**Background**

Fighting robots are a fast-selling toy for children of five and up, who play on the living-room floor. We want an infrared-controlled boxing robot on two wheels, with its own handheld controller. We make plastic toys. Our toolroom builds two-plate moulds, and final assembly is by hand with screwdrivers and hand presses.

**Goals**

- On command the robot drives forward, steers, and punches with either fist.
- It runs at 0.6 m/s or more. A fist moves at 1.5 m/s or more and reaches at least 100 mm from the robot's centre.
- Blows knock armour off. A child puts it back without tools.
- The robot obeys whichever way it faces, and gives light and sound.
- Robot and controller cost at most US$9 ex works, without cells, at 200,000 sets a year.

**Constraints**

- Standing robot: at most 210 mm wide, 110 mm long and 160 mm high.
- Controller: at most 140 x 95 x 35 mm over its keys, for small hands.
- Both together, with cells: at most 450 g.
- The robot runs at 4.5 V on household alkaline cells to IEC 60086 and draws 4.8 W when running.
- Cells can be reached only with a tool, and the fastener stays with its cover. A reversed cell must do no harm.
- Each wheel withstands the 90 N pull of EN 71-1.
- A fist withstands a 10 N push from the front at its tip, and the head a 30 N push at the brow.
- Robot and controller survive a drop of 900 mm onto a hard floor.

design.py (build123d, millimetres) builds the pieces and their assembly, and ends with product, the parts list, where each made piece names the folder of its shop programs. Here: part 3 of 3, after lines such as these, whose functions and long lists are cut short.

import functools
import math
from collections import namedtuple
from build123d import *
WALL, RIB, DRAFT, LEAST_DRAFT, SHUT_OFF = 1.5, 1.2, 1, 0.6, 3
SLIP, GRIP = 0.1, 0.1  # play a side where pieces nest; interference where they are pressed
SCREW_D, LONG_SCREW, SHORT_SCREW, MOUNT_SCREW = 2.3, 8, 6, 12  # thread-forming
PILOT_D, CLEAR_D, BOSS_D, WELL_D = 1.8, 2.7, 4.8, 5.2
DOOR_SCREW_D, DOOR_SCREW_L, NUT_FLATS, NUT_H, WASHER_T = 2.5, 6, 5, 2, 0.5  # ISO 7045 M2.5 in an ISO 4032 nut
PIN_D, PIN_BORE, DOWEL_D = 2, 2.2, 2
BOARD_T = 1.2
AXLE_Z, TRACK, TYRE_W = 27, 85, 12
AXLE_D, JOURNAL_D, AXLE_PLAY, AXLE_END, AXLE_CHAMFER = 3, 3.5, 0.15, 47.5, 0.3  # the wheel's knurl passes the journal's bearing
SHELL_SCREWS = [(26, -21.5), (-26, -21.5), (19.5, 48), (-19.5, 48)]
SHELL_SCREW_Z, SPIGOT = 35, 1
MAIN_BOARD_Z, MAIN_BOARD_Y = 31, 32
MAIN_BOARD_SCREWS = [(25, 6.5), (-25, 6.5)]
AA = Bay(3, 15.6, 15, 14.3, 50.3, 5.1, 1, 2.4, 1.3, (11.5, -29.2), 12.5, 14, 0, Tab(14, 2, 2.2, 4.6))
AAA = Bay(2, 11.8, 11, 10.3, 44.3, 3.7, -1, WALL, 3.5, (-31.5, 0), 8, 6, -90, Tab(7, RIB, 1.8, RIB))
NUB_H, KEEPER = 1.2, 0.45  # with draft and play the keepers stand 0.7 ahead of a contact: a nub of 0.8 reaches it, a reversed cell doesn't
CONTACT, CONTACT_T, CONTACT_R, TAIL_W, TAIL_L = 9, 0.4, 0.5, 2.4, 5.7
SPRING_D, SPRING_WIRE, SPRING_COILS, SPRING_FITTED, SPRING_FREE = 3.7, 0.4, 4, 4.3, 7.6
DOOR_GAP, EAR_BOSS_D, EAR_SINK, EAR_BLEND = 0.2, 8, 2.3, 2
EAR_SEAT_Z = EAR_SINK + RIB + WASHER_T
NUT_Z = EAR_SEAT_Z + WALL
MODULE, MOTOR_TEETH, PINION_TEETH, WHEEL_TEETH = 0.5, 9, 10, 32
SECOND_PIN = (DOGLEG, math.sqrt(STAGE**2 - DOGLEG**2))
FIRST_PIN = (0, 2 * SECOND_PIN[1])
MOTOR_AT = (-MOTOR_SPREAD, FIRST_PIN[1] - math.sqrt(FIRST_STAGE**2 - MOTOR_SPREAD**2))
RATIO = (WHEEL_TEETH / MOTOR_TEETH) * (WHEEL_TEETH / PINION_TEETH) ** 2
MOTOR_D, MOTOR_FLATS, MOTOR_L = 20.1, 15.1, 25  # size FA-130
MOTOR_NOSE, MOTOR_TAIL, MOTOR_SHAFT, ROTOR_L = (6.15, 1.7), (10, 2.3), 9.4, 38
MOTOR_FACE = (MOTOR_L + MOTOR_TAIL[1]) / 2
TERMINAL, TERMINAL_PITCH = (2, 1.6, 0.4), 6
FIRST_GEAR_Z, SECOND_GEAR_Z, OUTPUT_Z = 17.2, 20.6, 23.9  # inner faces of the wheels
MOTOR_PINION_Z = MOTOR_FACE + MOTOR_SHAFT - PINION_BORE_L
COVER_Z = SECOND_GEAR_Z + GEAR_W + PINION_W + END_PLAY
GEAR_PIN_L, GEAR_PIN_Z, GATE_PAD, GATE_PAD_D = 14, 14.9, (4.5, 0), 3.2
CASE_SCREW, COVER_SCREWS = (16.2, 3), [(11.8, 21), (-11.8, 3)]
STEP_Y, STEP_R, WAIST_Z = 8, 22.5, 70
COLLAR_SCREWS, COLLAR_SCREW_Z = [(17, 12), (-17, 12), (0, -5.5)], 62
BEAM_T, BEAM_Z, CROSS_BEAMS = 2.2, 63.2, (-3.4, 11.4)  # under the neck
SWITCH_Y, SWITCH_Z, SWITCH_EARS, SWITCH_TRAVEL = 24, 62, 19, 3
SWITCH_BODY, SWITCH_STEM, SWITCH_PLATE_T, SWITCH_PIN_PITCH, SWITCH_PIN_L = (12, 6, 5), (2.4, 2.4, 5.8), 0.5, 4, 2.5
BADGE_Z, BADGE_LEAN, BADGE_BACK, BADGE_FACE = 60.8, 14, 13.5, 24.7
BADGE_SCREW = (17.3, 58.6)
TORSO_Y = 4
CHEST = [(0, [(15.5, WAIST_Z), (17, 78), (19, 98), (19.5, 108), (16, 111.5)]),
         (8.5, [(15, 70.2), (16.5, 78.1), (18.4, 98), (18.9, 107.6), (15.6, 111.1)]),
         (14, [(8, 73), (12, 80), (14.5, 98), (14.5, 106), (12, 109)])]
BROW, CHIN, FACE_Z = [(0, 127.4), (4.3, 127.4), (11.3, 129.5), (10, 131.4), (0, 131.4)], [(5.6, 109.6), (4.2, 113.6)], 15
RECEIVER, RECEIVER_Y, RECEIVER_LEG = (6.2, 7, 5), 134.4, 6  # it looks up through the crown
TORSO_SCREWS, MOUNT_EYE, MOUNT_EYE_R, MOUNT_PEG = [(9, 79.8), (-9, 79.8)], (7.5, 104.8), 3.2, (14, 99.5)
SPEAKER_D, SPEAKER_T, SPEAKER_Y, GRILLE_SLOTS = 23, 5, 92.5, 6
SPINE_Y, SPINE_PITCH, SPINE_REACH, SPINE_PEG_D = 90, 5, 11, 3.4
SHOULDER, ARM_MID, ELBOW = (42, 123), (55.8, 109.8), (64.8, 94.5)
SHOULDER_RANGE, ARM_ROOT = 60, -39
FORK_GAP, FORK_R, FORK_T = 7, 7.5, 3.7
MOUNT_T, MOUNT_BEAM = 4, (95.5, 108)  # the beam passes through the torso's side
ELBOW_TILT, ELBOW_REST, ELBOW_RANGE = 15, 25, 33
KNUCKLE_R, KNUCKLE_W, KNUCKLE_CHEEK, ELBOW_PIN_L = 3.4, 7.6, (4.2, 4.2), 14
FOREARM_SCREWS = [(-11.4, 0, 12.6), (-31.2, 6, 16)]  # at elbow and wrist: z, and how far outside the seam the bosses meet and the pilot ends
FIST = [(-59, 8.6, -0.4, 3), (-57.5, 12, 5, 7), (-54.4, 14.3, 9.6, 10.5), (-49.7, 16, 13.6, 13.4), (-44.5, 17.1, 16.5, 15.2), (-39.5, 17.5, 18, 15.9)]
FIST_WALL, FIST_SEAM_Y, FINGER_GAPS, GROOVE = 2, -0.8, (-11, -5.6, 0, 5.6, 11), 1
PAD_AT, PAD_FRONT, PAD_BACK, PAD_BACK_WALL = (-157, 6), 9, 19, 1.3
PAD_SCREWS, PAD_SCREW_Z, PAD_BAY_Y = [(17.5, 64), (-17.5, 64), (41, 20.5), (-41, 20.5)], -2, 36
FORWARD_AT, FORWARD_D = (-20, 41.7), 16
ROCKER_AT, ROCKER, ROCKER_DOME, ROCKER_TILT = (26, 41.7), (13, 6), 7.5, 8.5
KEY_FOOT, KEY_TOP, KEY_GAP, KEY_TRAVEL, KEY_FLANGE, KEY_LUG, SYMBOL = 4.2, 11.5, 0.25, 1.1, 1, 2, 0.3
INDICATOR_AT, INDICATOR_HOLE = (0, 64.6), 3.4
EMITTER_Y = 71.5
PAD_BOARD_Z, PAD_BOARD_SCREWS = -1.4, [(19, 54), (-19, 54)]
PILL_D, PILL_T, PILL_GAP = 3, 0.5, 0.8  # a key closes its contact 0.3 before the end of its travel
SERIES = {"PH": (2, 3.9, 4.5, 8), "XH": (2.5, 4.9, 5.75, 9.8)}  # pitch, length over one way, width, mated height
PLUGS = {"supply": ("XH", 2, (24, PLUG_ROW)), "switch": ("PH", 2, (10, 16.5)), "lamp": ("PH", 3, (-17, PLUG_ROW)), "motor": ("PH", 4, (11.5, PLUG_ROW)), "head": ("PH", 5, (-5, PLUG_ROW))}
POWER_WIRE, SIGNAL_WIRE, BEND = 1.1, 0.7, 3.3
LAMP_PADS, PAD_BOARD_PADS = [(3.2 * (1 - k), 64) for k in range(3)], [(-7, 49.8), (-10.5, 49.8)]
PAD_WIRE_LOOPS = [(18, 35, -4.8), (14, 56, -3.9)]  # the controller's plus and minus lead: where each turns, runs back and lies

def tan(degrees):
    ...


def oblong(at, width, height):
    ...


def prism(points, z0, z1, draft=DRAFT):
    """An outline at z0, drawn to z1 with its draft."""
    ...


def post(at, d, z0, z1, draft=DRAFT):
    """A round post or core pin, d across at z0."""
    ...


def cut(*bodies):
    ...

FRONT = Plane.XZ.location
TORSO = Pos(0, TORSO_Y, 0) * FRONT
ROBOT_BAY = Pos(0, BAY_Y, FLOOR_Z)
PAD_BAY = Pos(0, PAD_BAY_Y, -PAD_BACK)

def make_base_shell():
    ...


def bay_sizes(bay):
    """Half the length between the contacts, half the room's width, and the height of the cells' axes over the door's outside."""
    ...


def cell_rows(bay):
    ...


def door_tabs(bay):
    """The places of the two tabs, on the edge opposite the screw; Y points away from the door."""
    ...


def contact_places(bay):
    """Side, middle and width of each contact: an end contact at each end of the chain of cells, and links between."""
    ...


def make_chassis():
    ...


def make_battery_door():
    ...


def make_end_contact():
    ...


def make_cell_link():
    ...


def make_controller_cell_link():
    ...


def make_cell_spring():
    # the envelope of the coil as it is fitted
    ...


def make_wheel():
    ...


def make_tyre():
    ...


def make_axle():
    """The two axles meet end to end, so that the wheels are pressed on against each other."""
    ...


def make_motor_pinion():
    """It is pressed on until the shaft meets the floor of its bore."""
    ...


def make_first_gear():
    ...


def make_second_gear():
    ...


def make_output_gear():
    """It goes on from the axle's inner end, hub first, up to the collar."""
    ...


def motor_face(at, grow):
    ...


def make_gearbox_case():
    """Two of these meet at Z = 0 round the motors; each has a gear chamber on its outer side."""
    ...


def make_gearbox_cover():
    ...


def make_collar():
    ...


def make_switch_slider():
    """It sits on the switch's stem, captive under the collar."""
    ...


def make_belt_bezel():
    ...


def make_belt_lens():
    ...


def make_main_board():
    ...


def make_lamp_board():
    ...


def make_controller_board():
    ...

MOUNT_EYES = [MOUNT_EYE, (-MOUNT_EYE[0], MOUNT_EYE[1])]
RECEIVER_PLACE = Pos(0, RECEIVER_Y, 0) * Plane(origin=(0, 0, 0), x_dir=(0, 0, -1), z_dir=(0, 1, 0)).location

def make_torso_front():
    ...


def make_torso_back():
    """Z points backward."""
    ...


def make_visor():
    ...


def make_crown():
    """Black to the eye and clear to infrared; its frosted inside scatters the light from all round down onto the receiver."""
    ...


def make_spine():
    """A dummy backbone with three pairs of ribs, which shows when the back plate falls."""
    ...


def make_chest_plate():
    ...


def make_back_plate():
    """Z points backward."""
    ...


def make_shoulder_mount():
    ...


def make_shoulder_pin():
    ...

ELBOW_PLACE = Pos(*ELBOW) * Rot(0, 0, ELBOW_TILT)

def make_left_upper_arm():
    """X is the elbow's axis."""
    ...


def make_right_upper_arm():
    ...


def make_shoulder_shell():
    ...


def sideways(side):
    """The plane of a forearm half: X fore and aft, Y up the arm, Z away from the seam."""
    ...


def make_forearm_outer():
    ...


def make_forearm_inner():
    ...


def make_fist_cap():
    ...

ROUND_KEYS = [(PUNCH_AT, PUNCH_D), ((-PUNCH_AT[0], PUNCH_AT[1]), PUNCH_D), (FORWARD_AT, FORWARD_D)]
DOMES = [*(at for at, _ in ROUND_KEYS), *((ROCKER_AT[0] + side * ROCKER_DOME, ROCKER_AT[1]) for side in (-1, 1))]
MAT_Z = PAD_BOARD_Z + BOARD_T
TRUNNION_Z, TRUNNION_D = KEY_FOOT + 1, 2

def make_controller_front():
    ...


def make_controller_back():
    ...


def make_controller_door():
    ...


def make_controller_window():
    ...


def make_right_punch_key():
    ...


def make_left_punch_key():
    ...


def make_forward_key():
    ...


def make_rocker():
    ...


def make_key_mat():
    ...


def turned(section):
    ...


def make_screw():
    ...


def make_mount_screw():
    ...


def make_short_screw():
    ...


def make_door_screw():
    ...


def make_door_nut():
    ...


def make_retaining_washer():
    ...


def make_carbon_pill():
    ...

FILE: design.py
def dowel(length):
    r = PIN_D / 2
    return turned([(0, 0), (r - 0.2, 0), (r, 0.2), (r, length - 0.2), (r - 0.2, length), (0, length)])


def make_gear_pin():
    return dowel(GEAR_PIN_L)


def make_elbow_pin():
    return dowel(ELBOW_PIN_L)


def cell(bay):
    r, top = bay.cell_d / 2, bay.cell_l - NUB_H
    return turned([(0, 0), (r - 0.4, 0), (r, 0.5), (r, top - 0.5), (r - 0.4, top), (bay.nub_d / 2, top), (bay.nub_d / 2, bay.cell_l), (0, bay.cell_l)])


def make_aa_cell():
    return cell(AA)


def make_aaa_cell():
    return cell(AAA)


MOTOR_TERMINALS = [(-MOTOR_FLATS / 2 - TERMINAL[0] / 2, side * TERMINAL_PITCH / 2, 2 - MOTOR_L) for side in (1, -1)]


def make_motor():
    with BuildPart() as can:
        extrude(motor_face((0, 0), 0), MOTOR_L, dir=(0, 0, -1))
        add([post((0, 0), MOTOR_NOSE[0], 0, MOTOR_NOSE[1], 0), post((0, 0), MOTOR_TAIL[0], -MOTOR_L, -MOTOR_L - MOTOR_TAIL[1], 0)])
        with Locations(*MOTOR_TERMINALS):
            Box(*TERMINAL)
        cut(post((0, 0), PIN_D + 0.06, -ROTOR_L, MOTOR_NOSE[1], 0))
    return can.part


def make_motor_rotor():
    return turned([(0, MOTOR_SHAFT - ROTOR_L), (PIN_D / 2, MOTOR_SHAFT - ROTOR_L), (PIN_D / 2, MOTOR_SHAFT), (0, MOTOR_SHAFT)])


def make_switch():
    length, width, height = SWITCH_BODY
    with BuildPart() as switch:
        with BuildSketch():
            RectangleRounded(SWITCH_EARS + 4.6, width, 1)
            with GridLocations(SWITCH_EARS, 0, 2, 1):
                Circle(CLEAR_D / 2 - SLIP, mode=Mode.SUBTRACT)
        extrude(amount=-SWITCH_PLATE_T)
        add(prism(oblong((0, 0), length, width), 0, -height, 0))
        with GridLocations(SWITCH_PIN_PITCH, 0, 3, 1):
            add(prism(oblong((0, 0), 0.5, 1.6), -height, -height - SWITCH_PIN_L, 0))
        cut(prism(oblong((0, 0), SWITCH_STEM[0] + SWITCH_TRAVEL, SWITCH_STEM[1] + SLIP), 0, -3, 0))
    return switch.part


def make_switch_stem():
    with BuildPart() as stem:
        add(prism(oblong((0, 0), *SWITCH_STEM[:2]), -2.95, SWITCH_STEM[2], 0))
    return stem.part


SPEAKER_LUGS = [(side * 2, -9, -3) for side in (1, -1)]


def make_speaker():
    r = SPEAKER_D / 2
    with BuildPart() as speaker:
        add(turned([(0, -0.8), (r - 1.5, -0.4), (r - 1.5, 0), (r, 0), (r, -2.4), (6.5, -2.4), (6.5, -SPEAKER_T), (0, -SPEAKER_T)]))
        add([post(lug[:2], 2.4, -2.4, lug[2], 0) for lug in SPEAKER_LUGS])
    return speaker.part


RECEIVER_PINS = [(2.2 * k, -RECEIVER[1] / 2 - RECEIVER_LEG / 2, 0.8 - RECEIVER[2]) for k in (-1, 0, 1)]


def make_infrared_receiver():
    width, height, depth = RECEIVER
    with BuildPart() as receiver:
        add([prism(oblong((0, 0), width, height), -1, -depth, 0), post((0, 0), 4.6, -1, 0, 40)])
        with Locations(*RECEIVER_PINS):
            Box(0.5, RECEIVER_LEG, 0.4)
    return receiver.part


def led(d, height):
    with BuildPart() as lamp:
        add([post((0, 0), d + 0.8, 0, 1, 0), post((0, 0), d, 1, height, 0)])
        fillet(lamp.edges().sort_by(Axis.Z)[-1], d / 2 - 0.15)
        add(prism(oblong((0, 0), 3, 0.5), 0, -4, 0))
    return lamp.part


def make_emitter():
    return led(5, 8.6)


def make_indicator():
    return led(3, 5.16)


def plug(name):
    # a keyed wire plug and the header that it pulls out of, as one body
    series, ways, _ = PLUGS[name]
    pitch, length, width, height = SERIES[series]
    length += pitch * (ways - 1)
    with BuildPart() as housing:
        add([prism(oblong((0, 0), length, width), 0, height - 2, 0), prism(oblong((0, 0), length, width - 1.2), height - 2, height, 0)])
        cut(prism(oblong((0, -width / 2), length - 3.6, 1), 2, height - 2, 0))
    return housing.part


def make_supply_plug():
    return plug("supply")


def make_two_way_plug():
    return plug("switch")


def make_three_way_plug():
    return plug("lamp")


def make_four_way_plug():
    return plug("motor")


def make_five_way_plug():
    return plug("head")


# ---- Places: the robot's left is +x ----

SIDES = (1, -1)
TURN = {1: Rot(0, 0, 0), -1: Rot(0, 0, 180)}
DRIVE = {side: Pos(0, 0, AXLE_Z) * TURN[side] * Plane.YZ.location for side in SIDES}
ARM = {side: Pos(0, TORSO_Y, 0) * TURN[side] * FRONT for side in SIDES}
FOREARM_PLACE = {side: ARM[side] * ELBOW_PLACE * Rot(-side * ELBOW_REST, 0, 0) * Plane.ZX.location for side in SIDES}
CONTROLLER = Pos(*PAD_AT) * FRONT
MAIN_BOARD_PLACE = Pos(0, MAIN_BOARD_Y, MAIN_BOARD_Z)
SWITCH_PLACE = Pos(0, SWITCH_Y, SWITCH_Z)
UPWARD = Rot(180, 0, 0)


def meshing(centre, phase, at, teeth):
    """The angle at which a pinion at this place meshes with a wheel that stands at phase."""
    way = math.degrees(math.atan2(at[1] - centre[1], at[0] - centre[0]))
    return way + 180 + (180 + (way - phase) * WHEEL_TEETH) / teeth


SECOND_PHASE = meshing((0, 0), 0, SECOND_PIN, PINION_TEETH)
FIRST_PHASE = meshing(SECOND_PIN, SECOND_PHASE, FIRST_PIN, PINION_TEETH)
PINION_PHASE = meshing(FIRST_PIN, FIRST_PHASE, MOTOR_AT, MOTOR_TEETH)


def contact_locations(bay, place):
    length, _, axis = bay_sizes(bay)
    return [place * Pos(side * length, y, axis) * TURN[side] * Plane.YZ.location for side, y, _ in contact_places(bay)]


def cell_locations(bay, place, offset):
    """Along each cell's axis, offset from the contact at its minus end."""
    length, _, axis = bay_sizes(bay)
    ways = [bay.plus * (-1) ** k for k in range(bay.cells)]
    return [place * Pos(way * (offset - length), y, axis) * Rot(0, 90 * way, 0) for way, y in zip(ways, cell_rows(bay))]


def point(place, *at):
    return [round(v, 3) for v in (place * Pos(*at)).position]


def direction(place, *way):
    return [round(v, 4) for v in (place * Pos(*way)).position - place.position]


# ---- Wires ----
# The upper body's three leads are cut 90 mm longer than their runs, so that it lies beside the chassis to be plugged in;
# their spare length is tied in one hank over the main board, inside the screw bosses, and isn't drawn

def plug_way(name, way, rise=4.2):
    """The corner over one way of a plug, and the point where the wire enters it."""
    series, ways, (x, y) = PLUGS[name]
    pitch, *_, height = SERIES[series]
    return [point(MAIN_BOARD_PLACE, x + pitch * (way - (ways + 1) / 2), y, BOARD_T + height + z) for z in (rise, 0)]


def wire(d, colour, *corners):
    """A wire along straight runs, with a round bend at each corner."""
    corners = [Vector(*corner) for corner in corners]
    ways = [(b - a).normalized() for a, b in zip(corners, corners[1:])]
    stations = [(corners[0], ways[0])]
    for corner, before, after in zip(corners[1:], ways, ways[1:]):
        reach = BEND * d * tan(before.get_angle(after) / 2)
        stations += [(corner - before * reach, before), (corner + after * reach, after)]
    stations.append((corners[-1], ways[-1]))
    return {"d": d, "finish": f"{colour} plastic", "through": [["base", [round(v, 3) for v in at], [round(v, 4) for v in way]] for at, way in stations]}


def tails(bay, place, below_tip):
    first, *_, last = contact_locations(bay, place)
    return [point(at, 0, CONTACT / 2 + TAIL_L - below_tip, CONTACT_T / 2) for at in (first, last)]


def supply_wires():
    minus, plus = tails(AA, ROBOT_BAY, 0.2)
    common, on = (point(SWITCH_PLACE, x, 0, -SWITCH_BODY[2] - SWITCH_PIN_L + 0.2) for x in (0, -SWITCH_PIN_PITCH))
    return [wire(POWER_WIRE, "red", plus, (*plus[:2], 33), (25.2, 38, 46.2), *plug_way("supply", 2)),
            wire(POWER_WIRE, "black", minus, (*minus[:2], 42), (-22, 35, 46.2), (19, 35, 46.2), *plug_way("supply", 1)),
            *(wire(POWER_WIRE, "orange", pin, (*pin[:2], 50.5), (pin[0], 36, 50.5), (x, 42.5, 45.5), *plug_way("switch", way)) for pin, x, way in ((on, 1, 1), (common, 5.5, 2)))]


def motor_wires():
    """The front motor's pair passes under the axles; the rear motor lies next to the plug."""
    front, rear = ([point(DRIVE[side] * Pos(*MOTOR_AT, MOTOR_FACE), x - 0.8, y, z) for x, y, z in MOTOR_TERMINALS] for side in SIDES)
    wires = []
    for k, colour in enumerate(("red", "black")):
        x0, x1, z, dip = 3 - 1.3 * k, -1 - 1.3 * k, 26.6, 22.8
        over = plug_way("motor", 2 - k, 4.8)
        wires.append(wire(POWER_WIRE, colour, front[k], (-5, -18.7, front[k][2]), (x0, -18.7, front[k][2]), (x0, -20.3, z), (x0, -9, z), (x0, -2.4, dip), (x0 - 1, 2.4, dip), (x1, 9, z),
                          (x1, 20.6, z), (x1, 20.6, 34), (over[0][0] - 5, 20.6, over[0][2]), *over))
    upper, lower = rear
    return [*wires, wire(POWER_WIRE, "red", upper, *plug_way("motor", 3, 4.8)), wire(POWER_WIRE, "black", lower, (15, 19.1, lower[2]), (15, 19.1, 46.8), *plug_way("motor", 4, 6.6))]


def signal_wires():
    """Receiver and speaker are wired down the neck, the lamp under the collar; all drop through the deck behind the motors."""
    level, drop_y = BEAM_Z - 1, 19.4
    legs = [point(TORSO * RECEIVER_PLACE, x, y - RECEIVER_LEG / 2 + 0.2, z) for x, y, z in RECEIVER_PINS]
    lugs = [point(TORSO * Pos(0, SPEAKER_Y, CHEST[-1][0] - WALL), *lug) for lug in SPEAKER_LUGS[::-1]]
    starts = [[leg, (*leg[:2], 120), (k - 2, leg[1], 113.5), (k - 2, TORSO_Y, 103)] for k, leg in enumerate(legs)] + [[lug, (1 + k, TORSO_Y, lug[2] - 1.2 * (1 - k))] for k, lug in enumerate(lugs)]
    wires = [wire(SIGNAL_WIRE, colour, *start, (k - 2, TORSO_Y, level), (k - 2, 15, level), (k - 2, drop_y, 55.5), (k - 2, drop_y, 49), *plug_way("head", k + 1))
             for k, (colour, start) in enumerate(zip(("yellow", "black", "red", "white", "white"), starts))]
    for k, (colour, (x, z)) in enumerate(zip(("red", "black", "blue"), LAMP_PADS)):
        run, turn = -7 - k, -9 - 0.85 * k
        wires.append(wire(SIGNAL_WIRE, colour, (x, -BADGE_BACK, z), (x, turn, z), (run, turn + 0.5, level - 0.4), (run, drop_y, level - 0.4), (run, drop_y, 51), *plug_way("lamp", 3 - k)))
    return wires


def controller_wires():
    """They are long enough for the shells to lie open side by side; shut, they lie in loops over the roof of the cell bay and rise into the board."""
    at = lambda *spot: point(CONTROLLER, *spot)
    return [wire(SIGNAL_WIRE, colour, at(*tail), at(x, tail[1], z), at(x, y, z), at(u, y, z), at(u, v, z), at(u, v, PAD_BOARD_Z))
            for colour, tail, (x, y, z), (u, v) in zip(("red", "black"), tails(AAA, PAD_BAY, 1), PAD_WIRE_LOOPS, PAD_BOARD_PADS)]


if __name__ == "__main__":
    screw, short_screw, door_screw, door_nut = make_screw(), make_short_screw(), make_door_screw(), make_door_nut()
    end_contact, cell_link, cell_spring, aa_cell, aaa_cell = make_end_contact(), make_cell_link(), make_cell_spring(), make_aa_cell(), make_aaa_cell()
    case, cover, motor, rotor, gear_pin = make_gearbox_case(), make_gearbox_cover(), make_motor(), make_motor_rotor(), make_gear_pin()
    pinion, first_gear, second_gear, output_gear = make_motor_pinion(), make_first_gear(), make_second_gear(), make_output_gear()
    axle, wheel, tyre = make_axle(), make_wheel(), make_tyre()
    mount, shoulder_pin, pauldron, elbow_pin = make_shoulder_mount(), make_shoulder_pin(), make_shoulder_shell(), make_elbow_pin()
    forearm_outer, forearm_inner, fist_cap = make_forearm_outer(), make_forearm_inner(), make_fist_cap()
    robot_contacts, pad_contacts = contact_locations(AA, ROBOT_BAY), contact_locations(AAA, CONTROLLER * PAD_BAY)
    bays = [(AA, ROBOT_BAY), (AAA, CONTROLLER * PAD_BAY)]
    plug_places = {name: MAIN_BOARD_PLACE * Pos(*at, BOARD_T) for name, (*_, at) in PLUGS.items()}
    assembly = Compound(children=[
        Location() * make_chassis(),  # Chassis-1

        Location() * make_base_shell(),  # Base shell-1
        ROBOT_BAY * make_battery_door(),  # Battery door-1
        *[place * Pos(*bay.ear, EAR_SINK) * UPWARD * door_screw for bay, place in bays],  # Door screw
        *[place * Pos(*bay.ear, EAR_SEAT_Z - WASHER_T) * make_retaining_washer() for bay, place in bays],  # Retaining washer
        *[place * Pos(*bay.ear, NUT_Z) * door_nut for bay, place in bays],  # Door nut
        *[place * end_contact for places in (robot_contacts, pad_contacts) for place in (places[0], places[-1])],  # End contact
        *[place * cell_link for place in robot_contacts[1:-1]],  # Cell link
        *[at * cell_spring for bay, place in bays for at in cell_locations(bay, place, 0)],  # Cell spring
        *[at * aa_cell for at in cell_locations(*bays[0], SPRING_FITTED)],  # AA cell
        *[DRIVE[side] * case for side in SIDES],  # Gearbox case
        *[DRIVE[side] * cover for side in SIDES],  # Gearbox cover
        *[DRIVE[side] * Pos(*MOTOR_AT, MOTOR_FACE) * motor for side in SIDES],  # Motor
        *[DRIVE[side] * Pos(*MOTOR_AT, MOTOR_FACE) * rotor for side in SIDES],  # Motor rotor
        *[DRIVE[side] * Pos(*MOTOR_AT, MOTOR_PINION_Z) * Rot(0, 0, PINION_PHASE) * pinion for side in SIDES],  # Motor pinion
        *[DRIVE[side] * Pos(*at, GEAR_PIN_Z) * gear_pin for side in SIDES for at in (FIRST_PIN, SECOND_PIN)],  # Gear pin
        *[DRIVE[side] * Pos(*FIRST_PIN, FIRST_GEAR_Z) * Rot(0, 0, FIRST_PHASE) * first_gear for side in SIDES],  # First gear
        *[DRIVE[side] * Pos(*SECOND_PIN, SECOND_GEAR_Z) * Rot(0, 0, SECOND_PHASE) * second_gear for side in SIDES],  # Second gear
        *[DRIVE[side] * Pos(0, 0, OUTPUT_Z) * output_gear for side in SIDES],  # Output gear
        *[DRIVE[side] * axle for side in SIDES],  # Axle
        *[DRIVE[side] * Pos(0, 0, TRACK / 2) * wheel for side in SIDES],  # Wheel
        *[DRIVE[side] * Pos(0, 0, TRACK / 2) * tyre for side in SIDES],  # Tyre
        MAIN_BOARD_PLACE * make_main_board(),  # Main board-1
        plug_places["supply"] * make_supply_plug(),  # Supply plug-1
        plug_places["switch"] * make_two_way_plug(),  # Two-way plug-1
        plug_places["lamp"] * make_three_way_plug(),  # Three-way plug-1
        plug_places["motor"] * make_four_way_plug(),  # Four-way plug-1
        plug_places["head"] * make_five_way_plug(),  # Five-way plug-1
        Location() * make_collar(),  # Collar-1
        SWITCH_PLACE * make_switch(),  # Switch-1
        SWITCH_PLACE * Pos(SWITCH_TRAVEL / 2, 0, 0) * make_switch_stem(),  # Switch stem-1
        Pos(SWITCH_TRAVEL / 2, SWITCH_Y, WAIST_Z - WALL - SLIP) * make_switch_slider(),  # Switch slider-1
        FRONT * make_belt_bezel(),  # Belt bezel-1
        FRONT * make_belt_lens(),  # Belt lens-1
        FRONT * Pos(0, 0, BADGE_BACK) * make_lamp_board(),  # Lamp board-1
        ARM[1] * make_torso_front(),  # Torso front-1
        ARM[-1] * make_torso_back(),  # Torso back-1
        TORSO * make_visor(),  # Visor-1
        TORSO * make_crown(),  # Crown-1
        TORSO * RECEIVER_PLACE * make_infrared_receiver(),  # Infrared receiver-1
        TORSO * Pos(0, SPEAKER_Y, CHEST[-1][0] - WALL) * make_speaker(),  # Speaker-1
        ARM[-1] * Pos(0, SPINE_Y, CHEST[-1][0]) * make_spine(),  # Spine-1
        ARM[1] * make_chest_plate(),  # Chest plate-1
        ARM[-1] * make_back_plate(),  # Back plate-1
        *[ARM[side] * mount for side in SIDES],  # Shoulder mount
        *[ARM[-1] * Pos(-side * SHOULDER[0], SHOULDER[1], FORK_GAP / 2 + FORK_T) * shoulder_pin for side in SIDES],  # Shoulder pin
        ARM[1] * ELBOW_PLACE * make_left_upper_arm(),  # Left upper arm-1
        ARM[-1] * ELBOW_PLACE * make_right_upper_arm(),  # Right upper arm-1
        *[Pos(0, TORSO_Y, 0) * TURN[side] * pauldron for side in SIDES],  # Shoulder shell
        *[FOREARM_PLACE[side] * sideways(1) * Pos(0, 0, -ELBOW_PIN_L / 2) * elbow_pin for side in SIDES],  # Elbow pin
        *[FOREARM_PLACE[side] * sideways(1) * forearm_outer for side in SIDES],  # Forearm outer
        *[FOREARM_PLACE[side] * sideways(-1) * forearm_inner for side in SIDES],  # Forearm inner
        *[FOREARM_PLACE[side] * fist_cap for side in SIDES],  # Fist cap
        CONTROLLER * make_controller_back(),  # Controller back-1
        CONTROLLER * make_controller_front(),  # Controller front-1
        CONTROLLER * PAD_BAY * make_controller_door(),  # Controller door-1
        pad_contacts[1] * make_controller_cell_link(),  # Controller cell link-1
        *[at * aaa_cell for at in cell_locations(*bays[1], SPRING_FITTED)],  # AAA cell
        Pos(*PAD_AT) * make_controller_window(),  # Controller window-1
        CONTROLLER * Pos(0, 0, PAD_BOARD_Z) * make_controller_board(),  # Controller board-1
        CONTROLLER * Pos(0, EMITTER_Y, MAT_Z + 0.25) * Rot(-90, 0, 0) * make_emitter(),  # Emitter-1
        CONTROLLER * Pos(*INDICATOR_AT, MAT_Z + 4) * make_indicator(),  # Indicator-1
        CONTROLLER * Pos(0, 0, MAT_Z) * make_key_mat(),  # Key mat-1
        *[CONTROLLER * Pos(*at, MAT_Z + PILL_GAP) * make_carbon_pill() for at in DOMES],  # Carbon pill
        CONTROLLER * Pos(*ROUND_KEYS[0][0]) * make_right_punch_key(),  # Right punch key-1
        CONTROLLER * Pos(*ROUND_KEYS[1][0]) * make_left_punch_key(),  # Left punch key-1
        CONTROLLER * Pos(*FORWARD_AT) * make_forward_key(),  # Forward key-1
        CONTROLLER * Pos(*ROCKER_AT) * make_rocker(),  # Rocker-1
        *[DRIVE[side] * Pos(*CASE_SCREW, WALL) * screw for side in SIDES],  # Gearbox screw
        *[DRIVE[side] * Pos(*at, COVER_Z + WALL) * screw for side in SIDES for at in COVER_SCREWS],  # Gearbox screw
        *[Pos(*at, SHELL_SCREW_Z - WALL) * UPWARD * screw for at in SHELL_SCREWS],  # Base screw
        *[Pos(*at, COLLAR_SCREW_Z - WALL) * UPWARD * screw for at in COLLAR_SCREWS],  # Collar screw
        *[FRONT * Pos(side * BADGE_SCREW[0], BADGE_SCREW[1], BADGE_BACK - WALL) * UPWARD * screw for side in SIDES],  # Bezel screw
        *[ARM[-1] * Pos(*at, WALL) * screw for at in TORSO_SCREWS],  # Torso screw
        *[ARM[-1] * Pos(*at, MOUNT_T / 2 + WALL) * make_mount_screw() for at in MOUNT_EYES],  # Mount screw
        *[FOREARM_PLACE[side] * sideways(-1) * Pos(0, z, WALL - end) * screw for side in SIDES for z, end, _ in FOREARM_SCREWS],  # Forearm screw
        *[CONTROLLER * Pos(*at, PAD_SCREW_Z - WALL) * UPWARD * screw for at in PAD_SCREWS],  # Controller screw
        *[MAIN_BOARD_PLACE * Pos(*at, BOARD_T) * short_screw for at in MAIN_BOARD_SCREWS],  # Board screw
        *[CONTROLLER * Pos(*at, PAD_BOARD_Z) * UPWARD * short_screw for at in PAD_BOARD_SCREWS],  # Board screw
        *[SWITCH_PLACE * Pos(side * SWITCH_EARS / 2, 0, -SWITCH_PLATE_T) * UPWARD * short_screw for side in SIDES],  # Switch screw
    ])

    BLACK, ORANGE, GREY, CHARCOAL = "#15151a plastic", "#f0532b plastic", "#6b6a6c plastic", "#37342f plastic"
    made = lambda name, material, finish: {name: {"folder": name.lower().replace(" ", "_"), "material": material, "finish": finish}}
    tapping = lambda length: {"bought": f"TAPPING {SCREW_D}x{length}"}
    MOTOR = "brushed DC motor, size FA-130, 4.5 V 2.2 W, 9000 rpm under load, with a knurled shaft and 100 nF across its terminals"
    SWITCH = "slide switch 1P2T 6 V 3 A with mounting ears and detent"
    PLUG_NAMES = ["Supply plug", "Two-way plug", "Three-way plug", "Four-way plug", "Five-way plug"]
    pieces = {
        **made("Chassis", "ABS", BLACK), **made("Base shell", "ABS", BLACK), **made("Battery door", "ABS", BLACK), **made("Collar", "ABS", "#333336 plastic"),
        **made("Belt bezel", "ABS", "#333336 plastic"), **made("Belt lens", "PC", "#24221f plastic"), **made("Switch slider", "ABS", BLACK),
        **made("Wheel", "ABS", ORANGE), **made("Tyre", "TPE", "black rubber"), **made("Axle", "cold-heading steel C10C", "nickel"),
        **made("Gearbox case", "acetal (POM)", "#d9d6cc plastic"), **made("Gearbox cover", "acetal (POM)", "#d9d6cc plastic"),
        **made("Motor pinion", "acetal (POM)", "white plastic"), **made("First gear", "PA6", "#efe8d2 plastic"),
        **made("Second gear", "acetal (POM)", "white plastic"), **made("Output gear", "PA6", "#efe8d2 plastic"),
        **made("End contact", "spring steel", "nickel"), **made("Cell link", "spring steel", "nickel"), **made("Controller cell link", "spring steel", "nickel"),
        **made("Cell spring", "spring steel", "nickel"),
        **made("Main board", "FR4", "green"), **made("Lamp board", "FR4", "black"), **made("Controller board", "FR4", "green"),
        **made("Torso front", "ABS", BLACK), **made("Torso back", "ABS", BLACK), **made("Visor", "ABS", "#2a1611 plastic"), **made("Crown", "PC", "#1b181d plastic"), **made("Spine", "ABS", GREY),
        **made("Chest plate", "ABS", BLACK), **made("Back plate", "ABS", BLACK), **made("Shoulder shell", "ABS", ORANGE),
        **made("Shoulder mount", "acetal (POM)", BLACK), **made("Shoulder pin", "cold-heading steel C10C", "nickel"),
        **made("Left upper arm", "PA6-GF30", "#575553 plastic"), **made("Right upper arm", "PA6-GF30", "#575553 plastic"),
        **made("Forearm outer", "ABS", GREY), **made("Forearm inner", "ABS", GREY), **made("Fist cap", "ABS", ORANGE),
        **made("Controller front", "ABS", CHARCOAL), **made("Controller back", "ABS", CHARCOAL), **made("Controller door", "ABS", CHARCOAL),
        **made("Controller window", "PC", "#2b2724 plastic"), **made("Key mat", "silicone", "#c9c9c4 plastic"), **made("Rocker", "ABS", ORANGE),
        **made("Left punch key", "ABS", ORANGE), **made("Right punch key", "ABS", ORANGE), **made("Forward key", "ABS", ORANGE),
        **{f"{name} screw": tapping(LONG_SCREW) for name in ("Gearbox", "Base", "Collar", "Bezel", "Torso", "Forearm", "Controller")},
        "Mount screw": tapping(MOUNT_SCREW), "Board screw": tapping(SHORT_SCREW), "Switch screw": tapping(SHORT_SCREW),
        "Door screw": {"bought": f"ISO7045 M{DOOR_SCREW_D}x{DOOR_SCREW_L}"}, "Door nut": {"bought": f"ISO4032 M{DOOR_SCREW_D}"},
        "Retaining washer": {"bought": f"nylon retaining washer that keeps an M{DOOR_SCREW_D} screw captive", "material": "PA6", "finish": "white plastic", "grams": 0.01},
        "Carbon pill": {"bought": f"conductive carbon pill {PILL_D} x {PILL_T} for key mats, under 100 ohm", "material": "silicone", "finish": "black rubber", "grams": 0.005},
        "Gear pin": {"bought": f"ISO2338 {PIN_D}x{GEAR_PIN_L}"}, "Elbow pin": {"bought": f"ISO2338 {PIN_D}x{ELBOW_PIN_L}"},
        "AA cell": {"bought": "CELL AA", "grams": 23}, "AAA cell": {"bought": "CELL AAA", "grams": 11},
        "Motor": {"bought": MOTOR, "material": "steel", "finish": "zinc steel", "grams": 14},
        "Motor rotor": {"bought": MOTOR, "material": "steel", "finish": "steel", "grams": 0.9},
        "Switch": {"bought": SWITCH, "material": "steel", "finish": "nickel", "grams": 1.2},
        "Switch stem": {"bought": SWITCH, "material": "acetal (POM)", "finish": "black plastic", "grams": 0.1},
        "Speaker": {"bought": f"mylar speaker {SPEAKER_D} mm, 8 ohm 0.5 W", "material": "steel", "finish": "zinc steel", "grams": 4},
        "Infrared receiver": {"bought": "infrared receiver TL1838, 38 kHz, 2.7 to 5.5 V", "material": "epoxy", "finish": "black plastic", "grams": 0.4},
        "Emitter": {"bought": "LED 5", "finish": "clear"}, "Indicator": {"bought": "LED 3", "finish": "#3a0d0a plastic"},
        **{name: {"bought": f"JST {series} {ways}-way header with its keyed plug, 2 A", "material": "PA6", "finish": "white plastic", "grams": 0.12 * ways} for name, (series, ways, _) in zip(PLUG_NAMES, PLUGS.values())},
    }

    copies = lambda name, *numbers: [f"{name}-{n}" for n in numbers]
    bodies = {"base": ["Chassis-1"], "switch": ["Switch stem-1", "Switch slider-1"], "rocker": ["Rocker-1"]}
    joints, joins, couples, drives, stops = [], [], [], [], []
    for k, (side, hand) in enumerate(((1, "left"), (-1, "right")), 1):
        arm, drive, forearm = f"{hand.capitalize()} upper arm-1", DRIVE[side], FOREARM_PLACE[side]
        bodies |= {f"{hand} wheel": [f"Wheel-{k}", f"Tyre-{k}", f"Axle-{k}", f"Output gear-{k}"], f"{hand} second gear": [f"Second gear-{k}"],
                   f"{hand} first gear": [f"First gear-{k}"], f"{hand} rotor": [f"Motor rotor-{k}", f"Motor pinion-{k}"], f"{hand} upper arm": [arm, f"Shoulder shell-{k}"],
                   f"{hand} forearm": [f"Forearm outer-{k}", f"Forearm inner-{k}", *copies("Forearm screw", 2 * k - 1, 2 * k), f"Elbow pin-{k}", f"Fist cap-{k}"]}
        joints += [{"name": f"{hand} {name}", "type": "hinge", "on": "base", "moves": f"{hand} {name}", "at": point(drive, *at, z), "axis": [1, 0, 0]}
                   for name, at, z in (("wheel", (0, 0), COVER_Z), ("second gear", SECOND_PIN, SECOND_GEAR_Z), ("first gear", FIRST_PIN, FIRST_GEAR_Z), ("rotor", MOTOR_AT, MOTOR_FACE))]
        # the arms hang on their stops; the load that moves them is their own mass, thrown out when the robot spins
        joints += [{"name": f"{hand} shoulder", "type": "hinge", "on": "base", "moves": f"{hand} upper arm", "at": point(ARM[side], *SHOULDER, 0), "axis": [0, -side, 0], "range": [0, SHOULDER_RANGE], "holds_by": "load"},
                   {"name": f"{hand} elbow", "type": "hinge", "on": f"{hand} upper arm", "moves": f"{hand} forearm", "at": point(forearm, 0, 0, 0), "axis": direction(forearm, 0, -side, 0), "range": [0, ELBOW_RANGE], "holds_by": "load"}]
        stops += [{"joint": f"{hand} shoulder", "at": at, "between": [arm, f"Shoulder mount-{k}"]} for at in (0, SHOULDER_RANGE)]
        stops += [{"joint": f"{hand} elbow", "at": at, "between": [f"Forearm outer-{k}", arm]} for at in (0, ELBOW_RANGE)]
        couples += [{"follows": f"{hand} second gear", "drive": f"{hand} wheel", "ratio": -WHEEL_TEETH / PINION_TEETH, "between": [f"Second gear-{k}", f"Output gear-{k}"]},
                    {"follows": f"{hand} first gear", "drive": f"{hand} second gear", "ratio": -WHEEL_TEETH / PINION_TEETH, "between": [f"First gear-{k}", f"Second gear-{k}"]},
                    {"follows": f"{hand} rotor", "drive": f"{hand} first gear", "ratio": -WHEEL_TEETH / MOTOR_TEETH, "between": [f"Motor pinion-{k}", f"First gear-{k}"]}]
        # behind cells and bridge a motor gives 9000 rpm on a level floor, 1.1 mN m for good and 1.5 at the bridge's current limit; three stages pass 73% of it
        drives.append({"joint": f"{hand} wheel", "by": [f"Motor-{k}", f"Motor rotor-{k}"], "rated": round(0.0011 * RATIO * 0.73, 3), "peak": round(0.0015 * RATIO * 0.73, 3), "speed": round(9000 * 6 / RATIO)})
        joins += [[f"Motor pinion-{k}", f"Motor rotor-{k}", "press"], [f"Output gear-{k}", f"Axle-{k}", "press"], [f"Wheel-{k}", f"Axle-{k}", "press"],
                  [f"Tyre-{k}", f"Wheel-{k}", "press"],  # stretched over the bead
                  [f"Shoulder pin-{k}", f"Shoulder mount-{k}", "press"], [f"Shoulder shell-{k}", arm, "snap"], [f"Fist cap-{k}", f"Forearm outer-{k}", "snap"], [f"Fist cap-{k}", f"Forearm inner-{k}", "snap"],
                  ["Chest plate-1", f"Shoulder mount-{k}", "press"], ["Back plate-1", f"Shoulder mount-{k}", "press"], [f"Shoulder mount-{k}", "Torso front-1", "press"]]
    joints.append({"name": "switch", "type": "slide", "on": "base", "moves": "switch", "at": point(SWITCH_PLACE, 0, 0, 0), "axis": [-1, 0, 0], "range": [0, SWITCH_TRAVEL], "holds_by": ["Switch stem-1", "Switch-1"]})
    for name, (at, _) in zip(("Right punch key", "Left punch key", "Forward key"), ROUND_KEYS):
        bodies[name.lower()] = [f"{name}-1"]
        joints.append({"name": name.lower(), "type": "slide", "on": "base", "moves": name.lower(), "at": point(CONTROLLER, *at, PAD_FRONT), "axis": [0, 1, 0], "range": [0, KEY_TRAVEL]})
        stops += [{"joint": name.lower(), "at": 0, "between": [f"{name}-1", "Controller front-1"]}, {"joint": name.lower(), "at": KEY_TRAVEL, "between": [f"{name}-1", "Key mat-1"]}]
    joints.append({"name": "rocker", "type": "hinge", "on": "base", "moves": "rocker", "at": point(CONTROLLER, *ROCKER_AT, TRUNNION_Z), "axis": [0, 0, 1], "range": [-ROCKER_TILT, ROCKER_TILT]})
    # the contacts bite in with their barbs
    joins += [[copy, "Chassis-1", "press"] for copy in ["Door nut-1", *copies("End contact", 1, 2), *copies("Cell link", 1, 2)]]
    joins += [[copy, "Controller back-1", "press"] for copy in ["Door nut-2", *copies("End contact", 3, 4), "Controller cell link-1"]]
    spring_seats = ["End contact-1", "Cell link-1", "Cell link-2", "Controller cell link-1", "End contact-4"]
    joins += [[f"Cell spring-{k}", seat, "solder"] for k, seat in enumerate(spring_seats, 1)]
    # only the headers are soldered; the plugs go in by hand just before the base is shut
    plugs = [f"{name}-1" for name in PLUG_NAMES]
    joins += [[copy, "Main board-1", "solder"] for copy in plugs]
    joins += [["Emitter-1", "Controller board-1", "solder"], ["Indicator-1", "Controller board-1", "solder"], ["Speaker-1", "Torso front-1", "glue"],
              ["Infrared receiver-1", "Crown-1", "glue"], ["Visor-1", "Torso front-1", "glue"], ["Spine-1", "Torso back-1", "press"]]
    pills = copies("Carbon pill", 1, 2, 3, 4, 5)
    joins += [["Key mat-1", pill, "overmould"] for pill in pills]

    UP, DOWN, AHEAD, BEHIND = [0, 0, 1], [0, 0, -1], [0, -1, 0], [0, 1, 0]
    put = lambda names, way, travel: {"put": [names] if isinstance(names, str) else names, "from": way, "travel": travel}
    first = lambda name: {"put": [name]}

    def motor_steps(k, side):
        """The pinion is pressed on the bare motor, whose shaft stands on an anvil."""
        return [{"group": f"motor {k}", "steps": [{"put": [f"Motor-{k}", f"Motor rotor-{k}"]}, put(f"Motor pinion-{k}", [side, 0, 0], 20)]}, put(f"@motor {k}", [-1, 0, 0], 40)]

    def gear_train(k, side):
        out = [side, 0, 0]
        return [put(copies("Gear pin", 2 * k - 1, 2 * k), out, 20), put(f"First gear-{k}", out, 20), put(f"Second gear-{k}", out, 20),
                {"group": f"axle {k}", "steps": [first(f"Axle-{k}"), put(f"Output gear-{k}", [-side, 0, 0], 35)]}, put(f"@axle {k}", out, 35),
                put(f"Gearbox cover-{k}", out, 30), put(copies("Gearbox screw", 2 * k + 1, 2 * k + 2), out, 25)]

    def contacts(names, way):
        """Each spring is soldered to its contact before that is pushed into its slot."""
        steps = []
        for name in names:
            if name in spring_seats:
                k = spring_seats.index(name) + 1
                along = direction([at for bay, place in bays for at in cell_locations(bay, place, 0)][k - 1], 0, 0, 1)
                steps.append({"group": f"contact {k}", "steps": [first(name), put(f"Cell spring-{k}", along, 10)]})
                name = f"@contact {k}"
            steps.append(put(name, way, 25))
        return steps

    def door_step(name, bay, place):
        """The door's tabs go in first, and it swings shut."""
        edge = place * door_tabs(bay)[0]
        return {"put": [name], "turn": {"at": point(edge, 0, 0, bay.door), "axis": direction(edge, 1, 0, 0), "angle": 7}, "path": [direction(edge, 0, -bay.tab.hook - 0.3, -0.3), direction(edge, 0, 0, -20)]}

    def arm_steps(k, side, arm):
        out, inward, down = (direction(FOREARM_PLACE[side], *way) for way in ((0, 1, 0), (0, -1, 0), (0, 0, -1)))
        return [{"group": f"arm {k}", "steps": [first(arm), put(f"Elbow pin-{k}", out, 15), put(f"Forearm outer-{k}", out, 25), put(f"Forearm inner-{k}", inward, 25),
                                                put(copies("Forearm screw", 2 * k - 1, 2 * k), inward, 30), put(f"Fist cap-{k}", down, 35)]},
                put(f"@arm {k}", [side * 0.8, 0, 0.6], 60), put(f"Shoulder pin-{k}", BEHIND, 20)]

    order = [
        first("Chassis-1"), *contacts([*copies("End contact", 1, 2), *copies("Cell link", 1, 2)], DOWN), put("Door nut-1", UP, 15),
        {"group": "gearbox", "steps": [first("Gearbox case-1"), *motor_steps(1, 1), *motor_steps(2, -1), put("Gearbox case-2", [-1, 0, 0], 30),
                                       put("Gearbox screw-1", [1, 0, 0], 30), put("Gearbox screw-2", [-1, 0, 0], 30), *gear_train(1, 1), *gear_train(2, -1)]},
        put("@gearbox", UP, 40),
        {"group": "main board", "steps": [first("Main board-1"), put(plugs, UP, 12)]},
        put("@main board", UP, 35), put(copies("Board screw", 1, 2), UP, 35),
        {"group": "upper body", "steps": [
            # the front lies on its face until it is shut; receiver and speaker come with their lead, whose plug goes down the collar's slot
            first("Torso front-1"), put("Visor-1", BEHIND, 25),
            {"group": "crown", "steps": [first("Crown-1"), put("Infrared receiver-1", DOWN, 12)]}, put("@crown", BEHIND, 25),
            put("Speaker-1", BEHIND, 25), put(copies("Shoulder mount", 1, 2), BEHIND, 20),
            # the collar rides past each half's gate mark, which drops into a hook's window
            put("Collar-1", [0, 1, -0.02], 60), put("Torso back-1", [0, 1, 0.02], 45), put([*copies("Torso screw", 1, 2), *copies("Mount screw", 1, 2)], BEHIND, 30),
            {"group": "switch", "steps": [{"put": ["Switch-1", "Switch stem-1"]}, put("Switch slider-1", UP, 12)]}, put("@switch", DOWN, 25), put(copies("Switch screw", 1, 2), DOWN, 20),
            {"group": "badge", "steps": [first("Belt bezel-1"), put("Belt lens-1", BEHIND, 20), put("Lamp board-1", BEHIND, 10)]},
            put("@badge", AHEAD, 25), put(copies("Bezel screw", 1, 2), BEHIND, 15),
            put("Base shell-1", DOWN, 30), put(copies("Collar screw", 1, 2, 3), DOWN, 20)]},
        put("@upper body", UP, 55), put(copies("Base screw", 1, 2, 3, 4), DOWN, 40),
        *(step for k, side in enumerate(SIDES, 1) for step in ({"group": f"wheel {k}", "steps": [first(f"Wheel-{k}"), put(f"Tyre-{k}", [side, 0, 0], 20)]}, put(f"@wheel {k}", [side, 0, 0], 20))),
        put(copies("AA cell", 1, 2, 3), DOWN, 25), put("Retaining washer-1", DOWN, 12), door_step("Battery door-1", *bays[0]), put("Door screw-1", DOWN, 12),
        *arm_steps(1, 1, "Left upper arm-1"), *arm_steps(2, -1, "Right upper arm-1"),
        put("Spine-1", BEHIND, 12), put("Back plate-1", BEHIND, 45), put("Chest plate-1", AHEAD, 45), put(copies("Shoulder shell", 1, 2), UP, 50),
        {"group": "controller", "steps": [
            first("Controller front-1"), put(["Left punch key-1", "Right punch key-1", "Forward key-1", "Rocker-1"], BEHIND, 20),
            {"group": "key mat", "steps": [first("Key mat-1"), put(pills, BEHIND, 5)]}, put("@key mat", BEHIND, 12),  # the mat leaves its mould with the pills in it
            {"group": "sender", "steps": [first("Controller board-1"), put(["Emitter-1", "Indicator-1"], AHEAD, 12), put("Controller window-1", UP, 18)]},
            put("@sender", BEHIND, 20), put(copies("Board screw", 3, 4), BEHIND, 12),
            {"group": "controller back", "steps": [first("Controller back-1"), *contacts([*copies("End contact", 3, 4), "Controller cell link-1"], BEHIND), put("Door nut-2", AHEAD, 15)]},
            put("@controller back", BEHIND, 15), put(copies("Controller screw", 1, 2, 3, 4), BEHIND, 30),
            put(copies("AAA cell", 1, 2), BEHIND, 20), put("Retaining washer-2", BEHIND, 12), door_step("Controller door-1", *bays[1]), put("Door screw-2", BEHIND, 12)]},
        put("@controller", UP, 100),
    ]

    # Robot, 4.5 V from three AA cells, 1.07 A running and 1.15 A with both motors stalled: from the supply plug plus runs through a
    #   resettable fuse of 1.1 A, the slide switch (the stop, on the two-way plug) and a MOSFET against reversed cells.
    #   Left and right motor: one bridge each of the DRV8847, by two pairs of 26 AWG on the four-way plug. No brake or encoder.
    #     A sense resistor limits each to 0.56 A, so that a jammed motor takes 1.1 W; a drive that has run for 10 s is cut until its key is let go.
    #     The robot tips at 2 m/s2, so a straight run is ramped down over 0.6 s (1.2 m/s2); only a spin, whose torques cancel, is braked hard.
    #   Infrared receiver: 4.5 V through 100 ohm, 1 mA, its output to the ATtiny1614; ways 1 to 3 of the head plug.
    #   Speaker: a transistor and 15 ohm, 0.2 A; ways 4 and 5 of the head plug.
    #   Belt lamp: two transistors, 10 mA each, and their return; the three-way plug.
    # Controller, 3 V from two AAA cells, 0.08 A in pulses: two wires to its board, which carries a MOSFET, a fuse, key pads, emitter and indicator.
    cables = [*supply_wires(), *motor_wires(), *signal_wires(), *controller_wires()]

    def punch(hand, other, turns):
        """A spin on counter-rotating wheels throws both arms out; as it is braked, the leading forearm flies on and strikes."""
        arms = lambda lift, bend: {"left shoulder": lift, "right shoulder": lift, f"{hand} elbow": bend}
        wheels = lambda share: {f"{hand} wheel": share * turns * 360, f"{other} wheel": -share * turns * 360}
        return [{"move": {f"{hand} punch key": KEY_TRAVEL, **wheels(0.8), **arms(SPIN_LIFT, 0)}, "seconds": 0.6},
                {"move": {f"{hand} punch key": 0, **wheels(1), **arms(SPIN_LIFT, ELBOW_RANGE)}, "seconds": 0.3},
                {"move": arms(0, 0), "seconds": 0.5}]

    SPIN_LIFT, SPIN = 43, TRACK / (2 * AXLE_Z)  # where the arms ride at full spin; turns of a wheel to one of the robot
    product = {
        "name": "Robo Kombat Tornado, remote-controlled boxing robot toy with its controller",
        "yearly": 200000,
        "pieces": pieces, "bodies": bodies, "joins": joins, "joints": joints, "stops": stops, "couples": couples, "drives": drives,
        "rolls": {"along": AHEAD, "wheels": [["left wheel", "Tyre-1"], ["right wheel", "Tyre-2"]]},
        "beside": ["Controller back-1"],
        "order": order,
        "bends": [["Key mat-1", f"{name}-1"] for name in ("Left punch key", "Right punch key", "Forward key", "Rocker")],
        "cables": cables,
        "tools": [{"on": f"Fist cap-{k}", "at": point(FOREARM_PLACE[side], 0, -4.5, FIST[0][0] + GROOVE), "payload_kg": 0} for k, side in enumerate(SIDES, 1)],
        "show": [
            {"move": {"switch": SWITCH_TRAVEL}, "light": True, "seconds": 0.4},
            {"move": {"forward key": KEY_TRAVEL, "roll": 130}, "seconds": 1.3},
            {"move": {"forward key": 0, "rocker": ROCKER_TILT, "roll": 160}, "seconds": 0.6},
            {"move": {"rocker": 0}, "seconds": 0.2},
            *punch("left", "right", SPIN), *punch("right", "left", SPIN),
            {"move": {"forward key": KEY_TRAVEL, "roll": 220}, "seconds": 0.8},
        ],
        # loads: the toy standard's pull on a wheel; the blow on a fist and the hand on the head are estimates
        "spec": {"grams": 362, "volts": 4.5, "watts": 4.8, "use": "toy", "drop_mm": 900,
                 "loads": [{"on": "Wheel-1", "newtons": 90, "way": [1, 0, 0], "at": point(DRIVE[1], 0, 0, AXLE_END)},
                           {"on": "Fist cap-1", "newtons": 10, "way": BEHIND, "at": point(FOREARM_PLACE[1], 0, -4.5, FIST[0][0] + GROOVE)},
                           {"on": "Torso front-1", "newtons": 30, "way": BEHIND, "at": point(TORSO, 0, BROW[-1][1], FACE_Z)}]},
    }
